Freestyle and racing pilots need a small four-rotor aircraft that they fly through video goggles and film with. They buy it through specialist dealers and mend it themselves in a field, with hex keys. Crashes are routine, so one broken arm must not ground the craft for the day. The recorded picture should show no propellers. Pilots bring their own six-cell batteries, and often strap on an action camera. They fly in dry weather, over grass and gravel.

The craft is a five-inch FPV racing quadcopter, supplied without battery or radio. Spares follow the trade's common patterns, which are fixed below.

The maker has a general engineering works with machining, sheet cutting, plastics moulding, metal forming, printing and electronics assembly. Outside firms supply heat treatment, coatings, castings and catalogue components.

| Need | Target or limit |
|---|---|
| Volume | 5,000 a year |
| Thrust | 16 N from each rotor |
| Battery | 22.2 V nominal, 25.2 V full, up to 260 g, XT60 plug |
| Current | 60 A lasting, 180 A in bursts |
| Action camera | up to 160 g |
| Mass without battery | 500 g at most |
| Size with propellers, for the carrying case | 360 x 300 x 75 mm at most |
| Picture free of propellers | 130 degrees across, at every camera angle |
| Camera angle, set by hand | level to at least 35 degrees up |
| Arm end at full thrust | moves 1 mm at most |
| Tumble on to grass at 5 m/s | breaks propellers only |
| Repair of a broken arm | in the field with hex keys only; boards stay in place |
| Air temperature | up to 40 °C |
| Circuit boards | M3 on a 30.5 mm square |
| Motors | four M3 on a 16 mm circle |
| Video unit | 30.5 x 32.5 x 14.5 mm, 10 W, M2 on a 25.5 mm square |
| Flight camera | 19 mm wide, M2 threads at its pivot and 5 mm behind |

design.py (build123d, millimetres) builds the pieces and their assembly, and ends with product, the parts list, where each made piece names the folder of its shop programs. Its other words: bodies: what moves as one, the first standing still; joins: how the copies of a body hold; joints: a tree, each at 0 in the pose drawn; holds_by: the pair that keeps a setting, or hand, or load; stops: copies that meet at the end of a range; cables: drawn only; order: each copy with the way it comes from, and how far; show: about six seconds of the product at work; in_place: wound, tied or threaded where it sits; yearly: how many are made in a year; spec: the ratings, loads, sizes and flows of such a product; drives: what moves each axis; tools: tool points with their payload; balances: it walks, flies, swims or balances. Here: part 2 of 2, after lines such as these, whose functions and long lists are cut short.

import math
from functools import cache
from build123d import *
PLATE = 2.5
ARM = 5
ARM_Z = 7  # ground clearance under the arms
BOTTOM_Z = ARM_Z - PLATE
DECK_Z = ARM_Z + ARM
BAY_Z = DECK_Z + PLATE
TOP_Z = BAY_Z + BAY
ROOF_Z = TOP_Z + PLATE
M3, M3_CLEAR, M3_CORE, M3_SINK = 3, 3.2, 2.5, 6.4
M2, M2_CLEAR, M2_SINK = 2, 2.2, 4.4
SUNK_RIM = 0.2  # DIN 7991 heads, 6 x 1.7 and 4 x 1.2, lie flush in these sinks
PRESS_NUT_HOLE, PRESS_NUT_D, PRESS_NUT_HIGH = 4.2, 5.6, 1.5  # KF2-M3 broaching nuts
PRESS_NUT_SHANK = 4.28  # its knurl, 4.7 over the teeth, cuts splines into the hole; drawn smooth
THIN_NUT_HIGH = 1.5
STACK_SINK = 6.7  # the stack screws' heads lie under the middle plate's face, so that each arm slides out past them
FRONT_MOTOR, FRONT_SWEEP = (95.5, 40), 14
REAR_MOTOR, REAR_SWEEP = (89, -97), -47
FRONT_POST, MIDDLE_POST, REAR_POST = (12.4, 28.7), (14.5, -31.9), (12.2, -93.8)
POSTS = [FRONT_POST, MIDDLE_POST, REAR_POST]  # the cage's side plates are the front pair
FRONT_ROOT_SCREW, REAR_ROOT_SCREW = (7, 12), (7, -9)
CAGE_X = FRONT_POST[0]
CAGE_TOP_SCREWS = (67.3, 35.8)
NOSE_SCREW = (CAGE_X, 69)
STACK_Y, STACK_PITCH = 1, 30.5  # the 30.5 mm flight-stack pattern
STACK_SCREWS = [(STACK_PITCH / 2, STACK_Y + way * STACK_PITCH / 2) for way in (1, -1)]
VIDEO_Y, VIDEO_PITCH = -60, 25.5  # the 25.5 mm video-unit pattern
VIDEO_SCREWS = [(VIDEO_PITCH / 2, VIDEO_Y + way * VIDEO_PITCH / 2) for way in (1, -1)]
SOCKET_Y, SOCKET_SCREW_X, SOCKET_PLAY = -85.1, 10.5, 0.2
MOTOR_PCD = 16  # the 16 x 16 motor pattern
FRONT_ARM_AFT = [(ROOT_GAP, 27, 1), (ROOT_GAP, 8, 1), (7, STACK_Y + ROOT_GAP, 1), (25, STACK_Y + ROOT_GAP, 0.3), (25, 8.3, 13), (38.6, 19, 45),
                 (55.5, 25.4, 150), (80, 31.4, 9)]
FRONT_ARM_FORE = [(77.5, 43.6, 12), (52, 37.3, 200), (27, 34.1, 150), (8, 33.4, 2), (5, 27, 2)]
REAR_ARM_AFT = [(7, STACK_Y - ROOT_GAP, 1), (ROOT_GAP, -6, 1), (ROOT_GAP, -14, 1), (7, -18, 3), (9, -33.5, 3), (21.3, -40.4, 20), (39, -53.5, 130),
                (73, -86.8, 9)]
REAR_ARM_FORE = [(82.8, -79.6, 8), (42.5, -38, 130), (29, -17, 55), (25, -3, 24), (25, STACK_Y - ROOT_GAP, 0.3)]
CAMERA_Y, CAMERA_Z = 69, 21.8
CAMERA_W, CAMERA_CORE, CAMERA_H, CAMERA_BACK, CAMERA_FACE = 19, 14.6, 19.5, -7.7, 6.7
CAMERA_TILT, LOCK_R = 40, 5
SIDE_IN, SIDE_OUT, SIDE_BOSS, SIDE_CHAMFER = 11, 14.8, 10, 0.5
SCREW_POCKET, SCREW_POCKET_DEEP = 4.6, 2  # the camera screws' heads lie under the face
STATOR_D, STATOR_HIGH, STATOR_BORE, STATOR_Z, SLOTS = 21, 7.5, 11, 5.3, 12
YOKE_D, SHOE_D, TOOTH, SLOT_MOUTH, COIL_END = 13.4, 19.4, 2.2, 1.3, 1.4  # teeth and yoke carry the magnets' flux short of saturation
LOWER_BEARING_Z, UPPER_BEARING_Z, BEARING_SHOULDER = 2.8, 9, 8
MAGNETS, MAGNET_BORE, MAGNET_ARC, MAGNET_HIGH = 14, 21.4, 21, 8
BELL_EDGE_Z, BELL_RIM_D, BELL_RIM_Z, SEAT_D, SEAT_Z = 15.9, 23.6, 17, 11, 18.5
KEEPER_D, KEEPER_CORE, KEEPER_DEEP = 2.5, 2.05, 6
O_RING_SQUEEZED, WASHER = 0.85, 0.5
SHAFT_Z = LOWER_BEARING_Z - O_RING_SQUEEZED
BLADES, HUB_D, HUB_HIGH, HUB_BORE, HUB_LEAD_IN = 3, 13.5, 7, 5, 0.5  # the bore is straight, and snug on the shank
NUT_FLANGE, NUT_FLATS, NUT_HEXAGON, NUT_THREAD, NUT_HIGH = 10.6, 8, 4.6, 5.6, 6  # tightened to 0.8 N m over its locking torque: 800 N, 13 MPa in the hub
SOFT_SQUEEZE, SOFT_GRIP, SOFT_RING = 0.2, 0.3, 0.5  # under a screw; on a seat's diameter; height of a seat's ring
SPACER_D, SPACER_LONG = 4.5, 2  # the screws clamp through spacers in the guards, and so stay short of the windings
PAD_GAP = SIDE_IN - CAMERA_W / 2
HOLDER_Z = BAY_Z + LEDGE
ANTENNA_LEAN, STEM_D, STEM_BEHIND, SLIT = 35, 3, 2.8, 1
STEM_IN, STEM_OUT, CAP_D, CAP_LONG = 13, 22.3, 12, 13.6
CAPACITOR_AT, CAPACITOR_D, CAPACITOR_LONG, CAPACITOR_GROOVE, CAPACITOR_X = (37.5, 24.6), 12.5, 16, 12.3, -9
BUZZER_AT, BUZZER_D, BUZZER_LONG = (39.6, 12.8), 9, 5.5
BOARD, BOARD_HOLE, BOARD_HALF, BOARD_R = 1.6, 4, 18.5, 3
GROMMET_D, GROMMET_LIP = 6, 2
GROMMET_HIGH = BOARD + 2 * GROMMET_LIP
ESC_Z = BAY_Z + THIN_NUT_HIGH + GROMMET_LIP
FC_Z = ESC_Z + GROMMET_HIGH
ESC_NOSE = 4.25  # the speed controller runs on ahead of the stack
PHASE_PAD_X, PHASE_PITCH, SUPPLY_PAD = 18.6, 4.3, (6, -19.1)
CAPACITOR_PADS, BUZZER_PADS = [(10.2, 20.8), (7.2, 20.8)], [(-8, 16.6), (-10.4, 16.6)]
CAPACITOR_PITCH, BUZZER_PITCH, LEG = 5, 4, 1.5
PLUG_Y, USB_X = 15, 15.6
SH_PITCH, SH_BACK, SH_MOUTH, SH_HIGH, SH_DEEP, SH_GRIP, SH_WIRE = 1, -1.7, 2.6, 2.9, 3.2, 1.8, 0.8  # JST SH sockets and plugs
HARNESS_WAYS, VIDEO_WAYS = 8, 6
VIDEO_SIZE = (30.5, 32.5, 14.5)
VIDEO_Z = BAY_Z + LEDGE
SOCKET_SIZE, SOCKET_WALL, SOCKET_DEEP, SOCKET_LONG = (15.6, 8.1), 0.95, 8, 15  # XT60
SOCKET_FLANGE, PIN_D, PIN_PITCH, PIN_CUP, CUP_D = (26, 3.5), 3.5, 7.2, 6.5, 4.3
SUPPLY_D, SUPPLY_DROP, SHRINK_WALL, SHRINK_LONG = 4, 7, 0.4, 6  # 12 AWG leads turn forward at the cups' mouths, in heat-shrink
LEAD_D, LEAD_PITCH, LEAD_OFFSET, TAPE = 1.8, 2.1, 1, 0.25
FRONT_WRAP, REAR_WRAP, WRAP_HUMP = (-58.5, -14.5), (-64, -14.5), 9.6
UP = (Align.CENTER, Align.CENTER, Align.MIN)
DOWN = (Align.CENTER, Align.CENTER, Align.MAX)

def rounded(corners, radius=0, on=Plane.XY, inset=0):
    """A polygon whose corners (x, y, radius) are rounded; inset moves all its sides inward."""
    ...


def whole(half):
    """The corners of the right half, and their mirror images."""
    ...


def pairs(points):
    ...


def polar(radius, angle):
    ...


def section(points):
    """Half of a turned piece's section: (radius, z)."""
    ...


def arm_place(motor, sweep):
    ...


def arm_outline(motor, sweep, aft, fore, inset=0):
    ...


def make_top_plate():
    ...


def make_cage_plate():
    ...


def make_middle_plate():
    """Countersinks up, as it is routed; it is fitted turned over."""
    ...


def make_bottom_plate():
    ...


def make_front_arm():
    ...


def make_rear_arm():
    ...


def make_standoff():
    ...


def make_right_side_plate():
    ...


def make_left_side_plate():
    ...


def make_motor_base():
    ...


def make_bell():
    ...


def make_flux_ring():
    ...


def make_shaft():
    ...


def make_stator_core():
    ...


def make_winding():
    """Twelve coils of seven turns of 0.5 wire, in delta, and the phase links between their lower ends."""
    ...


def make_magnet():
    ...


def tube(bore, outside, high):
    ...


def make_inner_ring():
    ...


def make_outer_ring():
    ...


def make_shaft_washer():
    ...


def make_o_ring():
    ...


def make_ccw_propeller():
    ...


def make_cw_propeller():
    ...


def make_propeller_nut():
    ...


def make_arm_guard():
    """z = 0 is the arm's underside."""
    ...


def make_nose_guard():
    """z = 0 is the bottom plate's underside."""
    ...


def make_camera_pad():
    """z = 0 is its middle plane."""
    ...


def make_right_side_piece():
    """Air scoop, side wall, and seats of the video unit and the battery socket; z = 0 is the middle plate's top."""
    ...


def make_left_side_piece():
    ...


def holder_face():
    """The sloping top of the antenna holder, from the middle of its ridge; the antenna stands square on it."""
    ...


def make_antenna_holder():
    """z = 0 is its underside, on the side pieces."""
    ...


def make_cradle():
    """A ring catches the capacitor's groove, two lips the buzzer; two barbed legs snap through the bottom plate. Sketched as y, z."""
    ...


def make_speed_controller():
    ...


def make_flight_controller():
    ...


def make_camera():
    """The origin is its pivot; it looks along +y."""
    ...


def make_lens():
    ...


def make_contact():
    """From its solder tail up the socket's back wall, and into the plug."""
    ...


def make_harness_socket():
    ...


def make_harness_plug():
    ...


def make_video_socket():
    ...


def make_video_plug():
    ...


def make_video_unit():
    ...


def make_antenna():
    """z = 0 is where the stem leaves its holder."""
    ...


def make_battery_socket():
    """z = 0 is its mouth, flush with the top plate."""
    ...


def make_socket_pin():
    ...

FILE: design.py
def make_cup_sleeve():
    """Heat-shrink over a solder cup and the end of its lead; z = 0 is the socket's underside."""
    with BuildPart() as sleeve:
        for wall, mode in ((SHRINK_WALL, Mode.ADD), (0, Mode.SUBTRACT)):
            heel = -SUPPLY_DROP - CUP_D / 2 - wall
            revolve(section([(0, 0), (CUP_D / 2 + wall, 0), (CUP_D / 2 + wall, heel, CUP_D / 2 - 0.2 + wall), (0, heel)]), Axis.Z, mode=mode)
            with Locations(Plane((0, 0, -SUPPLY_DROP), z_dir=(0, 1, 0))):
                Cylinder(SUPPLY_D / 2 + wall, SHRINK_LONG, align=UP, mode=mode)
    return sleeve.part


def can(across, long, pitch):
    with BuildPart() as body:
        Cylinder(across / 2, long, align=UP)
        fillet(body.edges().filter_by(GeomType.CIRCLE), 0.5)
        with Locations((0, 0, long)), GridLocations(pitch, 0, 2, 1):
            Cylinder(0.3, LEG, align=UP)
    return body.part


def make_capacitor():
    with BuildPart() as capacitor:
        add(can(CAPACITOR_D, CAPACITOR_LONG, CAPACITOR_PITCH))
        with Locations((0, 0, CAPACITOR_GROOVE)):
            Torus(CAPACITOR_D / 2, SOFT_RING, mode=Mode.SUBTRACT)
    return capacitor.part


def make_buzzer():
    with BuildPart() as buzzer:
        add(can(BUZZER_D, BUZZER_LONG, BUZZER_PITCH))
        Cylinder(1, 1.5, align=UP, mode=Mode.SUBTRACT)
    return buzzer.part


def make_grommet():
    lip, waist = GROMMET_D / 2, BOARD_HOLE / 2
    with BuildPart() as grommet:
        revolve(section([(M3 / 2, 0), (lip, 0, 0.5), (lip, GROMMET_LIP), (waist, GROMMET_LIP), (waist, GROMMET_LIP + BOARD), (lip, GROMMET_LIP + BOARD),
                         (lip, GROMMET_HIGH, 0.5), (M3 / 2, GROMMET_HIGH)]), Axis.Z)
    return grommet.part


def lead_wrap(motor, sweep, aft, fore, span):
    """Cloth tape round an arm and its three leads; x runs along the arm, from the motor's axis."""
    outline, taped = [arm_place(motor, sweep).inverse() * arm_outline(motor, sweep, aft, fore, inset) for inset in (0, -TAPE)]
    with BuildSketch() as band:
        add(taped)
        with Locations((sum(span) / 2, 0)):
            Rectangle(span[1] - span[0], 30, mode=Mode.INTERSECT)
    end = Plane((span[0], LEAD_OFFSET, ARM), x_dir=(0, 1, 0), z_dir=(1, 0, 0))
    crown, high = 1.5 * LEAD_PITCH + 0.2, LEAD_D + 0.1
    with BuildPart() as wrap:
        extrude(Pos(0, 0, -TAPE) * band.sketch, ARM + 2 * TAPE)
        extrude(rounded(whole([(WRAP_HUMP / 2, 0), (crown + TAPE, high + TAPE, 1)]), on=end), span[1] - span[0])
        extrude(rounded(whole([(WRAP_HUMP / 2 - 2 * TAPE, 0), (crown, high, 0.8)]), on=end), span[1] - span[0], mode=Mode.SUBTRACT)
        extrude(outline, ARM, mode=Mode.SUBTRACT)
    return wrap.part


def make_front_right_wrap():
    return lead_wrap(FRONT_MOTOR, FRONT_SWEEP, FRONT_ARM_AFT, FRONT_ARM_FORE, FRONT_WRAP)


def make_front_left_wrap():
    return mirror(make_front_right_wrap(), Plane.XZ)


def make_rear_right_wrap():
    return lead_wrap(REAR_MOTOR, REAR_SWEEP, REAR_ARM_AFT, REAR_ARM_FORE, REAR_WRAP)


def make_rear_left_wrap():
    return mirror(make_rear_right_wrap(), Plane.XZ)


# ================================================================ Fasteners
def screw(d, length, head, key, key_deep):
    """head: its section from the shank outward and up."""
    top = max(z for _, z, *_ in head)
    with BuildPart() as body:
        revolve(section([(0, -length), (d / 2 - 0.1 * d, -length), (d / 2, 0.1 * d - length), *head, (0, top)]), Axis.Z)
        with BuildSketch(Plane.XY.offset(top)):
            RegularPolygon(key / 2, 6, major_radius=False)
        extrude(amount=-key_deep, mode=Mode.SUBTRACT)
    return body.part


def make_button_screw(length, d=M3):
    across, high, key = {3: (5.7, 1.65, 2), 2.5: (4.7, 1.4, 1.5)}[d]
    return screw(d, length, [(d / 2, 0), (across / 2, 0), (across / 2, 0.2 * high), (0.38 * across, 0.75 * high, 0.5 * d), (0.6 * key + 0.05, high)], key, 0.65 * high)


def make_cap_screw(length):
    return screw(M2, length, [(1, 0), (1.9, 0), (1.9, 2, 0.2)], 1.5, 1)


def make_sunk_screw(d, length):
    return screw(d, length, [(d / 2, -d / 2 - SUNK_RIM), (d, -SUNK_RIM), (d, 0)], {3: 2, 2: 1.3}[d], 0.4 * d)


def make_press_nut():
    with BuildPart() as nut:
        Cylinder(PRESS_NUT_D / 2, PRESS_NUT_HIGH, align=UP)
        Cylinder(PRESS_NUT_SHANK / 2, PRESS_NUT_HIGH, align=DOWN)
        chamfer(nut.edges().sort_by(Axis.Z)[0], 0.2)
        Hole(M3 / 2)
    return nut.part


def make_thin_nut():
    with BuildPart() as nut:
        with BuildSketch():
            RegularPolygon(5.5 / 2, 6, major_radius=False)
        extrude(amount=THIN_NUT_HIGH)
        Hole(M3 / 2)
    return nut.part


def make_spacer():
    return tube(M3_CLEAR, SPACER_D, SPACER_LONG)


def make_stack_nut():
    with BuildPart() as nut:
        with BuildSketch():
            RegularPolygon(5.5 / 2, 6, major_radius=False)
        extrude(amount=2.4)
        revolve(section([(0, 2.4), (2.6, 2.4), (2.6, 4, 0.6), (0, 4)]), Axis.Z)
        Hole(M3 / 2)
    return nut.part


# ================================================================ Places
# Rotors: name, motor axis, the arm's direction, hand (1: counter-clockwise from above), first blade, first spoke
ROTORS = [("front left", (-FRONT_MOTOR[0], FRONT_MOTOR[1]), 180 - FRONT_SWEEP, 1, 33.3, 108),
          ("front right", FRONT_MOTOR, FRONT_SWEEP, -1, 27.5, 104),
          ("rear right", REAR_MOTOR, REAR_SWEEP, 1, 88.8, 25),
          ("rear left", (-REAR_MOTOR[0], REAR_MOTOR[1]), 180 - REAR_SWEEP, -1, 92, -82)]
MOTORS = [Pos(*at, DECK_Z) * Rot(0, 0, way) for _, at, way, *_ in ROTORS]
BELLS = [Pos(*at, DECK_Z) * Rot(0, 0, spoke) for _, at, *_, spoke in ROTORS]
PROPELLERS = [Pos(*at, DECK_Z + SEAT_Z) * Rot(0, 0, blade) for _, at, _, _, blade, _ in ROTORS]
CAMERA = Pos(0, CAMERA_Y, CAMERA_Z)
ANTENNA = Pos(0, 0, HOLDER_Z) * holder_face().location * Pos(0, -STEM_BEHIND)
ACROSS = Plane.YZ.location  # sketch x, y along the craft's y, z
OVER = Rot(0, 180, 0)
HARNESS_ENDS = [Pos(0, STACK_Y + PLUG_Y + ESC_NOSE, ESC_Z + BOARD), Pos(0, STACK_Y + PLUG_Y, FC_Z + BOARD)]
VIDEO_ENDS = [Pos(0, STACK_Y - PLUG_Y, FC_Z + BOARD) * Rot(0, 0, 180), Pos(0, VIDEO_Y + VIDEO_SIZE[1] / 2 - SH_MOUTH, FC_Z + BOARD)]


def above(points, z):
    return [Pos(x, y, z) for x, y in pairs(points)]


def below(points, z):
    return [place * OVER for place in above(points, z)]


def copies(piece, *numbers):
    return [f"{piece}-{n}" for n in numbers]


def span(piece, first, count):
    return copies(piece, *range(first, first + count))


def thread(male, d, pitch, start, end):
    return {"male": male, "d": d, "pitch": pitch, "from": list(start), "to": list(end)}


# ================================================================ Cables
def run(d, finish, points, held=None, first="frame"):
    """A cable through points, each passed on the circle through its neighbours. held: {point: its way}; first: the body that carries its start."""
    points = [Vector(p) for p in points]
    legs = [b - a for a, b in zip(points, points[1:])]
    ways = [legs[0], *[a / a.length ** 2 + b / b.length ** 2 for a, b in zip(legs, legs[1:])], legs[-1]]
    for k, way in (held or {}).items():
        ways[k] = Vector(way)
    owners = [first, *["frame"] * len(points)]
    return {"d": d, "finish": finish, "through": [[body, [round(v, 2) for v in p], [round(v, 3) for v in w.normalized()]] for body, p, w in zip(owners, points, ways)]}


RED, BLACK, WHITE = "#b3161c plastic", "black rubber", "white plastic"
FORE, AFT = (0, 1, 0), (0, -1, 0)
# From the wrap to the board's edge, for each of a motor's three leads
FRONT_LEADS = [[(31.6, 25.8, 13.8), (25.2, 21, 17.6), (21.6, 15.6, 20.4)], [(32.2, 23.7, 13.7), (25.8, 18, 17.2), (21.8, 11.4, 20.4)],
               [(32.8, 21.6, 13.6), (26.2, 15.2, 16.8), (22, 7.2, 20.4)]]
REAR_LEADS = [[(33.4, -29.4, 13.9), (26.4, -16.6, 16.4), (22, -5.6, 20.4)], [(31.6, -30.8, 14.1), (24.8, -19, 16.8), (21.6, -9.8, 20.4)],
              [(29.9, -32.8, 14.3), (23.4, -21.6, 17.2), (21.2, -14, 20.4)]]


def motor_leads():
    lying = LEAD_D / 2 + 0.05
    for motor, sweep, wrap, ways, first_pad in ((FRONT_MOTOR, FRONT_SWEEP, FRONT_WRAP, FRONT_LEADS, 2.5), (REAR_MOTOR, REAR_SWEEP, REAR_WRAP, REAR_LEADS, -0.5)):
        for k, way in enumerate(ways):
            across = (1 - k) * LEAD_PITCH
            on_arm = [(-7.5, across, STATOR_Z - COIL_END - 0.6), (-10.8, across + 0.75 * LEAD_OFFSET, 1.5),
                      *[(u, across + LEAD_OFFSET, lying) for u in (wrap[1], wrap[1] - 0.5, wrap[0] + 0.5, wrap[0])]]
            points = [tuple((Pos(0, 0, DECK_Z) * arm_place(motor, sweep) * Pos(*p)).position) for p in on_arm]
            points += [*way, (PHASE_PAD_X + 0.5, STACK_Y + (first_pad - k) * PHASE_PITCH, ESC_Z + BOARD + LEAD_D / 2 + 0.3)]
            for side in (-1, 1):
                yield run(LEAD_D, BLACK, [(side * x, y, z) for x, y, z in points])


def supply_leads():
    x, y, cup = SUPPLY_PAD[0], STACK_Y + SUPPLY_PAD[1], ROOF_Z - SOCKET_LONG - SUPPLY_DROP
    for side, colour in ((-1, RED), (1, BLACK)):
        yield run(SUPPLY_D, colour, [(side * x, y, ESC_Z + BOARD + SUPPLY_D / 2 + 0.1), (side * 6.9, -29, 20.6), (side * 6.7, -42, 18.5), (side * 5.6, -58, 17.6), (side * 4.2, -70, 18.3),
                                     *[(side * PIN_PITCH / 2, SOCKET_Y + ahead, cup) for ahead in (SHRINK_LONG, 0)]], {0: AFT, -2: AFT})


def capacitor_leads():
    """Short, and side by side."""
    x, (y, z) = CAPACITOR_X + CAPACITOR_LONG + 1.1, CAPACITOR_AT
    plus, minus = [(u, STACK_Y + v, ESC_Z + BOARD + LEAD_D / 2) for u, v in CAPACITOR_PADS]
    yield run(LEAD_D, RED, [(x, y, z + CAPACITOR_PITCH / 2), (8.3, 31, 24.6), (8.9, 26, 22.4), plus])
    yield run(LEAD_D, BLACK, [(x, y, z - CAPACITOR_PITCH / 2), (8, 31, 22.2), (7.4, 26, 21.2), minus], {-1: AFT})


def buzzer_leads():
    """Up in front of the cradle, over it, and across to the flight controller."""
    d, x, (y, z) = 1, BUZZER_LONG / 2 + LEG, BUZZER_AT
    plus, minus = [(u, STACK_Y + v, FC_Z + BOARD + d / 2) for u, v in BUZZER_PADS]
    yield run(d, RED, [(x, y, z - BUZZER_PITCH / 2), (6.4, 44.6, 14.2), (6.6, 46, 23), (5.4, 43, 31), (4, 37.5, 33.2), (3, 32, 32.8), (1.6, 27, 30.6),
                       (-3, 23.6, 28.8), (-6.8, 21, 26.8), plus], {-1: AFT})
    yield run(d, BLACK, [(x, y, z + BUZZER_PITCH / 2), (5.2, 43.8, 17.4), (5.3, 45.6, 23.5), (4.2, 43.2, 31.2), (2.8, 37.6, 33.2), (1.8, 32.2, 32.8), (0.4, 27.8, 30.6),
                         (-4, 24.8, 28.6), (-8.8, 21.8, 26.6), minus], {-1: AFT})


def plug_wires():
    def cavity(end, k, ways):
        """From the contact to the plug's back."""
        return [(end * Pos(((ways - 1) / 2 - k) * SH_PITCH, SH_MOUTH + y, SH_HIGH / 2)).position for y in (-SH_DEEP, SH_GRIP)]

    for k, colour in enumerate([RED, BLACK, *[WHITE] * 4, "blue plastic", "orange plastic"]):
        lower, upper = [cavity(end, k, HARNESS_WAYS) for end in HARNESS_ENDS]
        bend = upper[-1] + Vector(FORE) * ESC_NOSE
        yield run(SH_WIRE, colour, [*lower, (lower[-1] + bend) / 2 + Vector(FORE) * GROMMET_HIGH / 2, bend, *upper[::-1]], {1: FORE, -3: AFT})
    for k, colour in enumerate([RED, BLACK, WHITE, "grey plastic", "brown plastic", "yellow plastic"]):
        start, end = cavity(VIDEO_ENDS[0], k, VIDEO_WAYS), cavity(VIDEO_ENDS[1], VIDEO_WAYS - 1 - k, VIDEO_WAYS)
        yield run(SH_WIRE, colour, [*start, (start[-1] + end[-1]) / 2 + Vector(0, 0, 3), *end[::-1]], {1: AFT, -2: AFT})


def coaxial_leads():
    front, rear, stem = VIDEO_Y + VIDEO_SIZE[1] / 2, VIDEO_Y - VIDEO_SIZE[1] / 2, (ANTENNA * Pos(0, 0, -STEM_IN)).position
    slack = [(0, 53, 25), (0, 48, 27), (-0.4, 44, 31.6)]  # a bight that lets the camera tilt
    yield run(1.4, BLACK, [(0, CAMERA_Y + CAMERA_BACK, CAMERA_Z + 6), *slack, (-1.2, 37.5, 34), (-1.4, 24, 32.4), (0, 0, 30), (0, -28, 32.8), (0, front, 33)],
              {0: AFT, 1: AFT, -1: AFT}, first="camera")
    round_minus = [(7.8, rear, VIDEO_Z + 1.5), (7.8, -80.6, 20.4), (7.4, -84, 16.6), (4.2, -86.6, 15.4), (0.8, -88.6, 18.2)]  # clear of the plus terminal
    yield run(1.1, BLACK, [*round_minus, stem], {0: AFT, -1: holder_face().z_dir})


# Rails and what they feed:
#   Battery, 22.2 V (25.2 full), 60 A lasting (the XT60's rating), 180 A in bursts: two sleeved 12 AWG leads to the speed controller, which has
#     a 26 V surge clamp at the pads, 24 ceramic capacitors at the bridges and the electrolytic on two short leads.
#   Each motor, 15 A lasting, 45 A peak: its own bridge of 40 V, 1.8 milliohm transistors on the speed controller, three 20 AWG leads;
#     back-EMF gives the rotor's position, the bridge brakes it.
#   Eight-wire harness: battery voltage and ground (0.7 A), four throttle lines, current signal and telemetry between the two boards.
#   12 V, 1 A from the flight controller, whose converters bear 36 V behind a clamp of their own: video unit (0.83 A), by the six-wire lead,
#     which also carries the control link; camera and antenna hang on the unit by coaxial leads.
#   5 V, 1 A from the flight controller: buzzer (two leads, switched low); from it or from USB, 3.3 V for processor and sensors on the board.
#   Protection: there is no fuse, whose blowing would drop the craft; each motor's processor cuts the throttle back over 200 A in all or 110 C;
#     the flight controller watches the shunts' current and the battery's voltage, and sounds the buzzer.
#   Stop: disarming or a lost radio link cuts all four throttle lines; pulling the XT60 plug isolates the craft.
CABLES = [
    *motor_leads(),
    *supply_leads(),
    *capacitor_leads(),
    *buzzer_leads(),
    *plug_wires(),
    *coaxial_leads(),
]

# ================================================================ Product
LAMINATE = {"material": "phenolic laminate", "finish": "#3a3a3e plastic"}
CARBON = {"material": "carbon fibre", "finish": "black plastic"}  # bought ready cut: the shop's router does not cut it
TPU = {"material": "TPU", "finish": "#128a3a plastic"}
CLEAR_GREEN = {"material": "PC", "finish": "#009c12 translucent plastic"}
WHITE_NYLON = {"material": "PA6", "finish": WHITE}
TINNED_BRASS = {"material": "brass", "finish": "nickel", "grams": 0.004}
STAINLESS = {"material": "stainless steel 304", "finish": "stainless steel"}
LOCKED = "with thread-locking patch"
TAPE_WRAP = {"bought": "cloth harness tape 19 x 0.25", "material": "fabric", "finish": "black fabric", "grams": 0.8}
STATOR = "wound stator for brushless outrunner motor 2107.5, 12 slots, 1960 KV, 25.2 V 45 A"
XT60 = "XT60 male panel socket with two M2 nuts, 60 A, 180 A in bursts"
HARNESS_SOCKET, VIDEO_SOCKET = "connector JST SM08B-SRSS-TB, 8 ways, 1 A", "connector JST SM06B-SRSS-TB, 6 ways, 1 A"
FPV_CAMERA = "FPV camera module 19 mm, 4K, 155 degrees"
NOSE_SPACERS = span("Spacer", 17, 2)
ESC_CONTACTS = span("Harness contact", 1, HARNESS_WAYS)
FC_CONTACTS = span("Harness contact", HARNESS_WAYS + 1, HARNESS_WAYS) + span("Video contact", 1, VIDEO_WAYS)


def motor_steps(n):
    """Motor n, built on the bench."""
    # Each rotor is spun and balanced to G6.3 with a dab of epoxy putty inside its rim before it goes on
    lower, upper = 2 * n - 1, 2 * n
    return [
        {"group": f"rotor {n}", "steps": [
            {"put": [f"Bell-{n}"]},
            {"put": [f"Shaft-{n}"], "from": [0, 0, -1], "travel": 22},
            {"put": [f"Flux ring-{n}"], "from": [0, 0, -1], "travel": 16},
            {"put": span("Magnet", MAGNETS * (n - 1) + 1, MAGNETS), "from": [0, 0, -1], "travel": 14}]},
        {"group": f"motor {n}", "steps": [
            {"put": [f"Motor base-{n}"]},
            {"put": [f"Outer ring-{lower}", f"Inner ring-{lower}"], "from": [0, 0, -1], "travel": 10},
            {"put": [f"Outer ring-{upper}", f"Inner ring-{upper}"], "from": [0, 0, 1], "travel": 8},
            {"put": [f"Stator core-{n}", f"Winding-{n}"], "from": [0, 0, 1], "travel": 12},
            {"put": [f"@rotor {n}"], "from": [0, 0, 1], "travel": 16},
            {"put": [f"O-ring-{n}"], "from": [0, 0, -1], "travel": 6},
            {"put": [f"Shaft washer-{n}"], "from": [0, 0, -1], "travel": 6},
            {"put": [f"Shaft screw-{n}"], "from": [0, 0, -1], "travel": 8}]},
        {"put": [f"@motor {n}"], "from": [0, 0, 1], "travel": 40},
        {"group": f"guard {n}", "steps": [{"put": [f"Arm guard-{n}"]}, {"put": span("Spacer", 4 * n - 3, 4), "from": [0, 0, -1], "travel": 10}]},
        {"put": [f"@guard {n}"], "from": [0, 0, -1], "travel": 15},
        {"put": span("Motor screw", 4 * n - 3, 4), "from": [0, 0, -1], "travel": 18}]


def rotor_body(n):
    propeller = f"{'CCW' if n % 2 else 'CW'} propeller-{(n + 1) // 2}"
    return [*[f"{piece}-{n}" for piece in ("Shaft", "Bell", "Flux ring", "O-ring", "Shaft washer", "Shaft screw", "Propeller nut")],
            *span("Inner ring", 2 * n - 1, 2), *span("Magnet", MAGNETS * (n - 1) + 1, MAGNETS), propeller]


def motor_joins(n):
    return [[f"Stator core-{n}", f"Motor base-{n}", "glue"], [f"Shaft-{n}", f"Bell-{n}", "press"], [f"Flux ring-{n}", f"Bell-{n}", "glue"],
            [f"Shaft screw-{n}", f"Shaft-{n}", "glue"],  # liquid thread-locker
            *[[ring, f"Motor base-{n}", "glue"] for ring in span("Outer ring", 2 * n - 1, 2)],
            *[[magnet, f"Flux ring-{n}", "glue"] for magnet in span("Magnet", MAGNETS * (n - 1) + 1, MAGNETS)],
            *[[spacer, f"Arm guard-{n}", "press"] for spacer in span("Spacer", 4 * n - 3, 4)]]


def spin(turns):
    return {name: hand * 360 * turns for name, _, _, hand, *_ in ROTORS}


product = {
    "name": "Five-inch deadcat FPV quadcopter",
    "yearly": 5000,
    "pieces": {
        "Top plate": {"folder": "top_plate", **LAMINATE},
        "Cage plate": {"folder": "cage_plate", **LAMINATE},
        "Middle plate": {"folder": "middle_plate", **LAMINATE},
        "Bottom plate": {"folder": "bottom_plate", **LAMINATE},
        "Front arm": {"bought": "front arm cut to drawing from carbon-epoxy sheet 5 thick, fibres along the arm, 55 GPa", **CARBON, "grams": 16.9},
        "Rear arm": {"bought": "rear arm cut to drawing from carbon-epoxy sheet 5 thick, fibres along the arm, 55 GPa", **CARBON, "grams": 19.3},
        "Standoff": {"folder": "standoff", "material": "aluminium 6061-T6", "finish": "black anodised"},
        "Right side plate": {"folder": "right_side_plate", "material": "aluminium 7075-T6", "finish": "dark grey anodised"},
        "Left side plate": {"folder": "left_side_plate", "material": "aluminium 7075-T6", "finish": "dark grey anodised"},
        "Motor base": {"folder": "motor_base", "material": "aluminium 7075-T6", "finish": "dark grey anodised"},
        "Bell": {"folder": "bell", "material": "aluminium 7075-T6", "finish": "aluminium"},
        "Flux ring": {"folder": "flux_ring", "material": "free-cutting steel 11SMnPb30", "finish": "nickel"},
        "Shaft": {"folder": "shaft", "material": "stainless steel 420", "finish": "stainless steel"},
        "CCW propeller": {"folder": "ccw_propeller", **CLEAR_GREEN},
        "CW propeller": {"folder": "cw_propeller", **CLEAR_GREEN},
        "Arm guard": {"folder": "arm_guard", **TPU},
        "Nose guard": {"folder": "nose_guard", **TPU},
        "Camera pad": {"folder": "camera_pad", **TPU},
        "Right side piece": {"folder": "right_side_piece", **TPU},
        "Left side piece": {"folder": "left_side_piece", **TPU},
        "Antenna holder": {"folder": "antenna_holder", **TPU},
        "Cradle": {"folder": "cradle", **TPU, "finish": "black plastic"},
        "Speed controller": {"folder": "speed_controller", "material": "FR4", "finish": "black plastic"},
        "Flight controller": {"folder": "flight_controller", "material": "FR4", "finish": "black plastic"},
        "Stator core": {"bought": STATOR, "material": "electrical steel", "finish": "dark grey paint", "grams": 9},
        "Winding": {"bought": STATOR, "material": "copper", "finish": "copper", "grams": 4.2},
        "Magnet": {"bought": "arc magnet N52H for brushless outrunner motor 2107.5, 4.1 x 8 x 1.2", "material": "NdFeB", "finish": "nickel", "grams": 0.29},
        "Inner ring": {"bought": "BEARING 684"},
        "Outer ring": {"bought": "BEARING 684"},
        "O-ring": {"bought": "ORING 4x1"},
        "Shaft washer": {"bought": "ISO7089 M2.5"},
        "Shaft screw": {"bought": "ISO7380 M2.5x4"},
        "Propeller nut": {"bought": "low flanged nylon-insert lock nut M5", "material": "steel", "finish": "blackened steel", "grams": 1.5,
                          "threads": [thread(False, 5, 0.8, (0, 0, 0), (0, 0, NUT_THREAD))]},
        "Camera": {"bought": FPV_CAMERA, "material": "aluminium", "finish": "#303032 paint", "grams": 8,
                   "threads": [thread(False, 2, 0.4, (side * CAMERA_W / 2, y, 0), (side * (CAMERA_W / 2 - 3.5), y, 0)) for side in (-1, 1) for y in (0, -LOCK_R)]},
        "Lens": {"bought": FPV_CAMERA, "material": "glass", "finish": "#10141c plastic", "grams": 0.06},
        "Video unit": {"bought": "digital FPV video transmitter 5.8 GHz with control link, 7.4 to 26.4 V, 10 W", "material": "aluminium", "finish": "#505054 paint", "grams": 28,
                       "threads": [thread(False, 2, 0.4, (x, y - VIDEO_Y, 0), (x, y - VIDEO_Y, 4.5)) for x, y in pairs(VIDEO_SCREWS)]},
        "Antenna": {"bought": "5.8 GHz video antenna with coaxial stem", "material": "ABS", "finish": "black plastic", "grams": 3},
        "Battery socket": {"bought": XT60, "material": "PA6", "finish": "#2c2c2e plastic", "grams": 2.5,
                           "threads": [thread(False, 2, 0.4, (x, 0, -PLATE), (x, 0, -PLATE - SOCKET_FLANGE[1])) for x in (-SOCKET_SCREW_X, SOCKET_SCREW_X)]},
        "Socket pin": {"bought": XT60, "material": "brass", "finish": "gold", "grams": 1.6},
        "Cup sleeve": {"bought": "heat-shrink tube 6.4, 2:1, polyolefin, 125 C, 14 long", "material": "LDPE", "finish": "black rubber", "grams": 0.1},
        "Harness socket": {"bought": HARNESS_SOCKET, **WHITE_NYLON, "grams": 0.1},
        "Harness contact": {"bought": HARNESS_SOCKET, **TINNED_BRASS},
        "Harness plug": {"bought": "connector JST SHR-08V-S-B, 8 ways, 1 A", **WHITE_NYLON, "grams": 0.12},

        "Video socket": {"bought": VIDEO_SOCKET, **WHITE_NYLON, "grams": 0.08},
        "Video contact": {"bought": VIDEO_SOCKET, **TINNED_BRASS},
        "Video plug": {"bought": "connector JST SHR-06V-S-B, 6 ways, 1 A", **WHITE_NYLON, "grams": 0.1},
        "Capacitor": {"bought": "low-ESR electrolytic capacitor 1000 uF 35 V, 12.5 x 16", "material": "aluminium", "finish": "black plastic", "grams": 3.2},
        "Buzzer": {"bought": "active buzzer 5 V 30 mA, 9 x 5.5", "material": "PBT", "finish": "black plastic", "grams": 0.8},
        "Grommet": {"bought": "silicone damping grommet M3 for a 4 mm hole", "material": "silicone", "finish": "black rubber", "grams": 0.12},
        "Front left wrap": TAPE_WRAP, "Front right wrap": TAPE_WRAP, "Rear right wrap": TAPE_WRAP, "Rear left wrap": TAPE_WRAP,
        "Top screw": {"bought": f"countersunk socket screw DIN 7991 M3x8, A2, {LOCKED}", **STAINLESS, "grams": 0.5, "threads": [thread(True, 3, 0.5, (0, 0, -1.7), (0, 0, -8))]},
        "Stack screw": {"bought": f"countersunk socket screw DIN 7991 M3x20, A2, {LOCKED}", **STAINLESS, "grams": 1, "threads": [thread(True, 3, 0.5, (0, 0, -1.7), (0, 0, -20))]},
        "Socket screw": {"bought": f"countersunk socket screw DIN 7991 M2x6, A2, {LOCKED}", **STAINLESS, "grams": 0.16, "threads": [thread(True, 2, 0.4, (0, 0, -1.2), (0, 0, -6))]},
        "Motor screw": {"bought": f"ISO7380 M3x10 {LOCKED}", "finish": "blackened steel"},
        "Root screw": {"bought": f"ISO7380 M3x12 {LOCKED}", "finish": "blackened steel"},
        "Post screw": {"bought": f"ISO7380 M3x16 {LOCKED}", "finish": "blackened steel"},
        "Foot screw": {"bought": f"ISO7380 M3x8 {LOCKED}", "finish": "blackened steel"},
        "Nose screw": {"bought": f"ISO7380 M3x10 {LOCKED}", "finish": "blackened steel"},
        "Video screw": {"bought": f"ISO4762 M2x12 {LOCKED}", "finish": "blackened steel"},  # only snug: the unit rides on the side pieces' soft bosses
        "Camera screw": {"bought": f"ISO4762 M2x6 {LOCKED}", "finish": "blackened steel"},
        "Spacer": {"bought": "round spacer M3 x 2, plain, bore 3.2, outside 4.5", "material": "stainless steel 303", "finish": "stainless steel", "grams": 0.12},
        "Press nut": {"bought": "knurled broaching nut KF2-M3 for laminate, hole 4.2", "material": "steel", "finish": "nickel", "grams": 0.3,
                      "threads": [thread(False, 3, 0.5, (0, 0, -PRESS_NUT_HIGH), (0, 0, PRESS_NUT_HIGH))]},
        "Thin nut": {"bought": "ISO4035 M3"},
        "Stack nut": {"bought": "ISO10511 M3"},
    },
    "bodies": {"frame": ["Middle plate-1"],
               **{f"{name} rotor": rotor_body(n) for n, (name, *_) in enumerate(ROTORS, 1)},
               "camera": ["Camera-1", "Lens-1", *span("Camera screw", 1, 4)]},
    "joins": [*[join for n in range(1, 5) for join in motor_joins(n)],
              *[[nut, "Middle plate-1", "press"] for nut in span("Press nut", 1, 4)],
              *[[spacer, "Nose guard-1", "press"] for spacer in NOSE_SPACERS],
              *[[f"{name.capitalize()} wrap-1", arm_copy, "glue"] for (name, *_), arm_copy in zip(ROTORS, ("Front arm-2", "Front arm-1", "Rear arm-1", "Rear arm-2"))],  # the tape's own adhesive
              *[[contact, "Speed controller-1", "solder"] for contact in ESC_CONTACTS], *[[contact, "Flight controller-1", "solder"] for contact in FC_CONTACTS],
              # JST SH plugs hold by their friction lock, and pull out again
              *[[f"Harness plug-{n}", f"Harness socket-{n}", "press"] for n in (1, 2)], ["Video plug-1", "Video socket-1", "press"], ["Video plug-2", "Video unit-1", "press"],
              *[[pin, "Battery socket-1", "press"] for pin in span("Socket pin", 1, 2)],  # knurled in, as sold
              *[[f"Cup sleeve-{n}", f"Socket pin-{n}", "press"] for n in (1, 2)],  # shrunk on
              ["Cradle-1", "Bottom plate-1", "snap"], ["Capacitor-1", "Cradle-1", "press"], ["Buzzer-1", "Cradle-1", "press"], ["Antenna-1", "Antenna holder-1", "press"]],
    "joints": [*[{"name": name, "type": "hinge", "on": "frame", "moves": f"{name} rotor", "at": [*at, DECK_Z + STATOR_Z], "axis": [0, 0, 1]} for name, at, *_ in ROTORS],
               {"name": "camera tilt", "type": "hinge", "on": "frame", "moves": "camera", "at": [0, CAMERA_Y, CAMERA_Z], "axis": [1, 0, 0], "range": [0, CAMERA_TILT],
                "holds_by": ["Camera pad-1", "Camera-1"]}],  # the rings of both pads; the four camera screws lock it
    "stops": [{"joint": "camera tilt", "at": end, "between": ["Camera screw-4", "Right side plate-1"]} for end in (0, CAMERA_TILT)],
    # 4.9 mN m an ampere: 15 A lasting (a quarter of the socket's 60) and 45 A peak, less the iron's losses; 30,000 rpm under load
    "drives": [{"joint": name, "by": [f"Stator core-{n}", f"Magnet-{MAGNETS * (n - 1) + 1}"], "rated": 0.07, "peak": 0.2, "speed": 180000} for n, (name, *_) in enumerate(ROTORS, 1)],
    "tools": [{"on": "Top plate-1", "at": [0, -28, ROOF_Z], "payload_kg": 0.26}, {"on": "Cage plate-1", "at": [0, 52, ROOF_Z], "payload_kg": 0.16}],  # battery, action camera
    "balances": True,
    "cables": CABLES,
    "order": [
        {"put": ["Middle plate-1"]},
        {"put": span("Press nut", 1, 4), "from": [0, 0, 1], "travel": 6},
        {"put": span("Thin nut", 1, 4), "from": [0, 0, 1], "travel": 6},
        {"put": span("Stack screw", 1, 4), "from": [0, 0, -1], "travel": 25},
        *[{"put": [arm_copy], "from": [0, 0, -1], "travel": 12} for arm_copy in (*span("Front arm", 1, 2), *span("Rear arm", 1, 2))],
        {"put": ["Bottom plate-1"], "from": [0, 0, -1], "travel": 10},
        {"put": span("Root screw", 1, 4), "from": [0, 0, -1], "travel": 16},
        {"put": span("Standoff", 1, 4), "from": [0, 0, 1], "travel": 25},
        {"put": [*span("Post screw", 3, 2), *span("Foot screw", 1, 2)], "from": [0, 0, -1], "travel": 20},
        *[step for n in range(1, 5) for step in motor_steps(n)],
        {"group": "speed controller", "steps": [{"put": ["Speed controller-1"]}, {"put": ["Harness socket-1", *ESC_CONTACTS, *span("Grommet", 1, 4)], "from": [0, 0, 1], "travel": 10}]},
        {"put": ["@speed controller"], "from": [0, 0, 1], "travel": 32},
        *[{"put": [f"{name.capitalize()} wrap-1"], "in_place": "wound"} for name, *_ in ROTORS],
        {"put": ["Right side piece-1", "Left side piece-1"], "from": [0, 0, 1], "travel": 32},
        # The battery leads are soldered to the socket and sleeved on the bench, and then to the speed controller while it lies open.
        {"group": "battery pigtail", "steps": [{"put": ["Battery socket-1", *span("Socket pin", 1, 2)]}, {"put": span("Cup sleeve", 1, 2), "from": [0, 0, -1], "travel": 10}]},
        {"put": ["@battery pigtail"], "from": [0, 0, 1], "travel": 28},
        {"group": "flight controller", "steps": [{"put": ["Flight controller-1"]}, {"put": ["Harness socket-2", "Video socket-1", *FC_CONTACTS, *span("Grommet", 5, 4)], "from": [0, 0, 1], "travel": 10}]},
        {"put": ["@flight controller"], "from": [0, 0, 1], "travel": 28},
        {"put": span("Stack nut", 1, 4), "from": [0, 0, 1], "travel": 20},
        {"put": ["Video unit-1"], "from": [0, 0, 1], "travel": 26},
        {"put": span("Video screw", 1, 4), "from": [0, 0, -1], "travel": 26},
        {"put": [*span("Harness plug", 1, 2), "Video plug-2"], "from": list(FORE), "travel": 8},
        {"put": ["Video plug-1"], "from": list(AFT), "travel": 8},
        {"put": ["Antenna holder-1"], "from": [0, 0, 1], "travel": 26},
        {"put": ["Antenna-1"], "from": [round(v, 4) for v in holder_face().z_dir], "travel": 35},
        {"group": "cradle", "steps": [{"put": ["Cradle-1"]}, {"put": ["Capacitor-1", "Buzzer-1"], "from": [1, 0, 0], "travel": 20}]},
        {"put": ["@cradle"], "from": [0, 0, 1], "travel": 65},
        {"group": "cage", "steps": [
            {"put": ["Camera-1", "Lens-1"]},
            {"put": ["Camera pad-1"], "from": [-1, 0, 0], "travel": 8},
            {"put": ["Left side plate-1"], "from": [-1, 0, 0], "travel": 8},
            {"put": span("Camera screw", 1, 2), "from": [-1, 0, 0], "travel": 12},
            {"put": ["Camera pad-2"], "from": [1, 0, 0], "travel": 8},
            {"put": ["Right side plate-1"], "from": [1, 0, 0], "travel": 8},
            {"put": span("Camera screw", 3, 2), "from": [1, 0, 0], "travel": 12}]},
        {"put": ["@cage"], "from": [0, 0, 1], "travel": 60},
        {"group": "nose guard", "steps": [{"put": ["Nose guard-1"]}, {"put": NOSE_SPACERS, "from": [0, 0, -1], "travel": 6}]},
        {"put": ["@nose guard"], "from": [0, 0, -1], "travel": 20},
        {"put": [*span("Nose screw", 1, 2), *span("Post screw", 1, 2)], "from": [0, 0, -1], "travel": 20},
        {"put": ["Cage plate-1", "Top plate-1"], "from": [0, 0, 1], "travel": 30},
        {"put": [*span("Top screw", 1, 10), *span("Socket screw", 1, 2)], "from": [0, 0, 1], "travel": 36},
        {"put": [*span("CCW propeller", 1, 2), *span("CW propeller", 1, 2)], "from": [0, 0, 1], "travel": 36},
        {"put": span("Propeller nut", 1, 4), "from": [0, 0, 1], "travel": 30},
    ],
    "show": [{"move": {"camera tilt": 30}, "seconds": 1},
             {"move": spin(1), "seconds": 1, "steady": True},
             {"move": spin(4), "seconds": 1.5, "steady": True},
             {"move": spin(11), "seconds": 2.5, "steady": True}],
    "spec": {"grams": 435, "volts": 22.2, "mates": [["Front arm-1", "PCD 16"], ["Rear arm-1", "PCD 16"], ["Middle plate-1", "holes 30.5"]],
             "loads": [{"on": f"Motor base-{n}", "newtons": 16, "way": [0, 0, 1], "at": [*at, DECK_Z]} for n, (_, at, *_) in enumerate(ROTORS, 1)]},
}

if __name__ == "__main__":
    front_arm, rear_arm, standoff, pad = make_front_arm(), make_rear_arm(), make_standoff(), make_camera_pad()
    base, core, winding, inner_ring, outer_ring = make_motor_base(), make_stator_core(), make_winding(), make_inner_ring(), make_outer_ring()
    shaft, bell, flux_ring, magnet, o_ring, washer = make_shaft(), make_bell(), make_flux_ring(), make_magnet(), make_o_ring(), make_shaft_washer()
    ccw, cw, nut, guard = make_ccw_propeller(), make_cw_propeller(), make_propeller_nut(), make_arm_guard()
    grommet, pin, press_nut, stack_nut, spacer = make_grommet(), make_socket_pin(), make_press_nut(), make_stack_nut(), make_spacer()
    thin_nut, sleeve = make_thin_nut(), make_cup_sleeve()
    button = {length: make_button_screw(length) for length in (8, 10, 12, 16)}
    shaft_screw, video_screw, camera_screw = make_button_screw(4, KEEPER_D), make_cap_screw(12), make_cap_screw(6)
    top_screw, stack_screw, socket_screw = make_sunk_screw(M3, 8), make_sunk_screw(M3, 20), make_sunk_screw(M2, 6)
    harness_socket, harness_plug, video_plug, contact = make_harness_socket(), make_harness_plug(), make_video_plug(), make_contact()
    socket = Pos(0, SOCKET_Y, ROOF_Z)
    bearings = [motor * Pos(0, 0, z) for motor in MOTORS for z in (LOWER_BEARING_Z, UPPER_BEARING_Z)]
    motor_screws = [motor * Pos(*polar(MOTOR_PCD / 2, 45 + 90 * k), -ARM - SPACER_LONG) for motor in MOTORS for k in range(4)]
    cage_screws = [(CAGE_X, y) for y in CAGE_TOP_SCREWS]
    assembly = Compound(children=[
        Pos(0, 0, BAY_Z) * OVER * make_middle_plate(),  # Middle plate-1
        Pos(0, 0, BOTTOM_Z) * make_bottom_plate(),  # Bottom plate-1
        Pos(0, 0, TOP_Z) * make_top_plate(),  # Top plate-1
        Pos(0, 0, TOP_Z) * make_cage_plate(),  # Cage plate-1
        Pos(0, 0, ARM_Z) * front_arm,  # Front arm-1
        Pos(0, 0, DECK_Z) * OVER * front_arm,  # Front arm-2
        Pos(0, 0, ARM_Z) * rear_arm,  # Rear arm-1
        Pos(0, 0, DECK_Z) * OVER * rear_arm,  # Rear arm-2
        *[place * standoff for place in above([MIDDLE_POST, REAR_POST], BAY_Z)],  # Standoff
        Pos() * make_right_side_plate(),  # Right side plate-1
        Pos() * make_left_side_plate(),  # Left side plate-1
        *[motor * base for motor in MOTORS],  # Motor base
        *[motor * core for motor in MOTORS],  # Stator core
        *[motor * winding for motor in MOTORS],  # Winding
        *[place * outer_ring for place in bearings],  # Outer ring
        *[place * inner_ring for place in bearings],  # Inner ring
        *[place * shaft for place in BELLS],  # Shaft
        *[place * bell for place in BELLS],  # Bell
        *[place * flux_ring for place in BELLS],  # Flux ring
        *[place * Rot(0, 0, k * 360 / MAGNETS) * magnet for place in BELLS for k in range(MAGNETS)],  # Magnet
        *[place * Pos(0, 0, SHAFT_Z + O_RING_SQUEEZED / 2) * o_ring for place in BELLS],  # O-ring
        *[place * Pos(0, 0, SHAFT_Z - WASHER) * washer for place in BELLS],  # Shaft washer
        *[place * Pos(0, 0, SHAFT_Z - WASHER) * OVER * shaft_screw for place in BELLS],  # Shaft screw
        *[place * ccw for place in PROPELLERS[0::2]],  # CCW propeller
        *[place * cw for place in PROPELLERS[1::2]],  # CW propeller
        *[place * Pos(0, 0, HUB_HIGH) * nut for place in PROPELLERS],  # Propeller nut
        *[motor * Pos(0, 0, -ARM) * guard for motor in MOTORS],  # Arm guard
        *[place * OVER * button[10] for place in motor_screws],  # Motor screw
        *[place * spacer for place in motor_screws + above([NOSE_SCREW], BOTTOM_Z - SPACER_LONG)],  # Spacer
        MOTORS[0] * Pos(0, 0, -ARM) * make_front_left_wrap(),  # Front left wrap-1
        MOTORS[1] * Pos(0, 0, -ARM) * make_front_right_wrap(),  # Front right wrap-1
        MOTORS[2] * Pos(0, 0, -ARM) * make_rear_right_wrap(),  # Rear right wrap-1
        MOTORS[3] * Pos(0, 0, -ARM) * make_rear_left_wrap(),  # Rear left wrap-1
        Pos(0, STACK_Y, ESC_Z) * make_speed_controller(),  # Speed controller-1
        Pos(0, STACK_Y, FC_Z) * make_flight_controller(),  # Flight controller-1
        *[end * harness_socket for end in HARNESS_ENDS],  # Harness socket
        *[end * harness_plug for end in HARNESS_ENDS],  # Harness plug
        *[end * way * contact for end in HARNESS_ENDS for way in GridLocations(SH_PITCH, 0, HARNESS_WAYS, 1)],  # Harness contact
        VIDEO_ENDS[0] * make_video_socket(),  # Video socket-1
        *[VIDEO_ENDS[0] * way * contact for way in GridLocations(SH_PITCH, 0, VIDEO_WAYS, 1)],  # Video contact
        *[end * video_plug for end in VIDEO_ENDS],  # Video plug
        *[place * grommet for z in (ESC_Z, FC_Z) for place in above(STACK_SCREWS, z - GROMMET_LIP)],  # Grommet
        *[place * stack_nut for place in above(STACK_SCREWS, FC_Z + BOARD + GROMMET_LIP)],  # Stack nut
        *[place * stack_screw for place in below(STACK_SCREWS, DECK_Z + (STACK_SINK - M3_SINK) / 2)],  # Stack screw
        *[place * press_nut for place in above([FRONT_ROOT_SCREW, REAR_ROOT_SCREW], BAY_Z)],  # Press nut
        *[place * thin_nut for place in above(STACK_SCREWS, BAY_Z)],  # Thin nut
        *[place * button[12] for place in below([FRONT_ROOT_SCREW, REAR_ROOT_SCREW], BOTTOM_Z)],  # Root screw
        *[place * button[16] for place in below([FRONT_POST, MIDDLE_POST], BOTTOM_Z)],  # Post screw
        *[place * button[8] for place in below([REAR_POST], DECK_Z)],  # Foot screw
        *[place * button[10] for place in below([NOSE_SCREW], BOTTOM_Z - SPACER_LONG)],  # Nose screw
        *[place * top_screw for place in above(POSTS + cage_screws, ROOF_Z)],  # Top screw
        CAMERA * make_camera(),  # Camera-1
        CAMERA * make_lens(),  # Lens-1
        *[CAMERA * Pos(side * (SIDE_IN - PAD_GAP / 2), 0, 0) * ACROSS * pad for side in (-1, 1)],  # Camera pad
        *[CAMERA * Pos(side * (SIDE_OUT - SCREW_POCKET_DEEP), y, 0) * Rot(0, side * 90, 0) * camera_screw for side in (-1, 1) for y in (0, -LOCK_R)],  # Camera screw
        Pos(0, 0, BOTTOM_Z) * make_nose_guard(),  # Nose guard-1
        ACROSS * make_cradle(),  # Cradle-1
        Pos(CAPACITOR_X, *CAPACITOR_AT) * ACROSS * Rot(0, 0, 90) * make_capacitor(),  # Capacitor-1
        Pos(-BUZZER_LONG / 2, *BUZZER_AT) * ACROSS * Rot(0, 0, 90) * make_buzzer(),  # Buzzer-1
        Pos(0, 0, BAY_Z) * make_right_side_piece(),  # Right side piece-1
        Pos(0, 0, BAY_Z) * make_left_side_piece(),  # Left side piece-1
        Pos(0, VIDEO_Y, VIDEO_Z) * make_video_unit(),  # Video unit-1
        *[place * video_screw for place in below(VIDEO_SCREWS, DECK_Z)],  # Video screw
        Pos(0, 0, HOLDER_Z) * make_antenna_holder(),  # Antenna holder-1
        ANTENNA * make_antenna(),  # Antenna-1
        socket * make_battery_socket(),  # Battery socket-1
        *[socket * Pos(side * PIN_PITCH / 2, 0) * pin for side in (-1, 1)],  # Socket pin
        *[socket * Pos(side * PIN_PITCH / 2, 0, -SOCKET_LONG) * sleeve for side in (-1, 1)],  # Cup sleeve
        *[place * socket_screw for place in above([(SOCKET_SCREW_X, SOCKET_Y)], ROOF_Z)],  # Socket screw
    ])
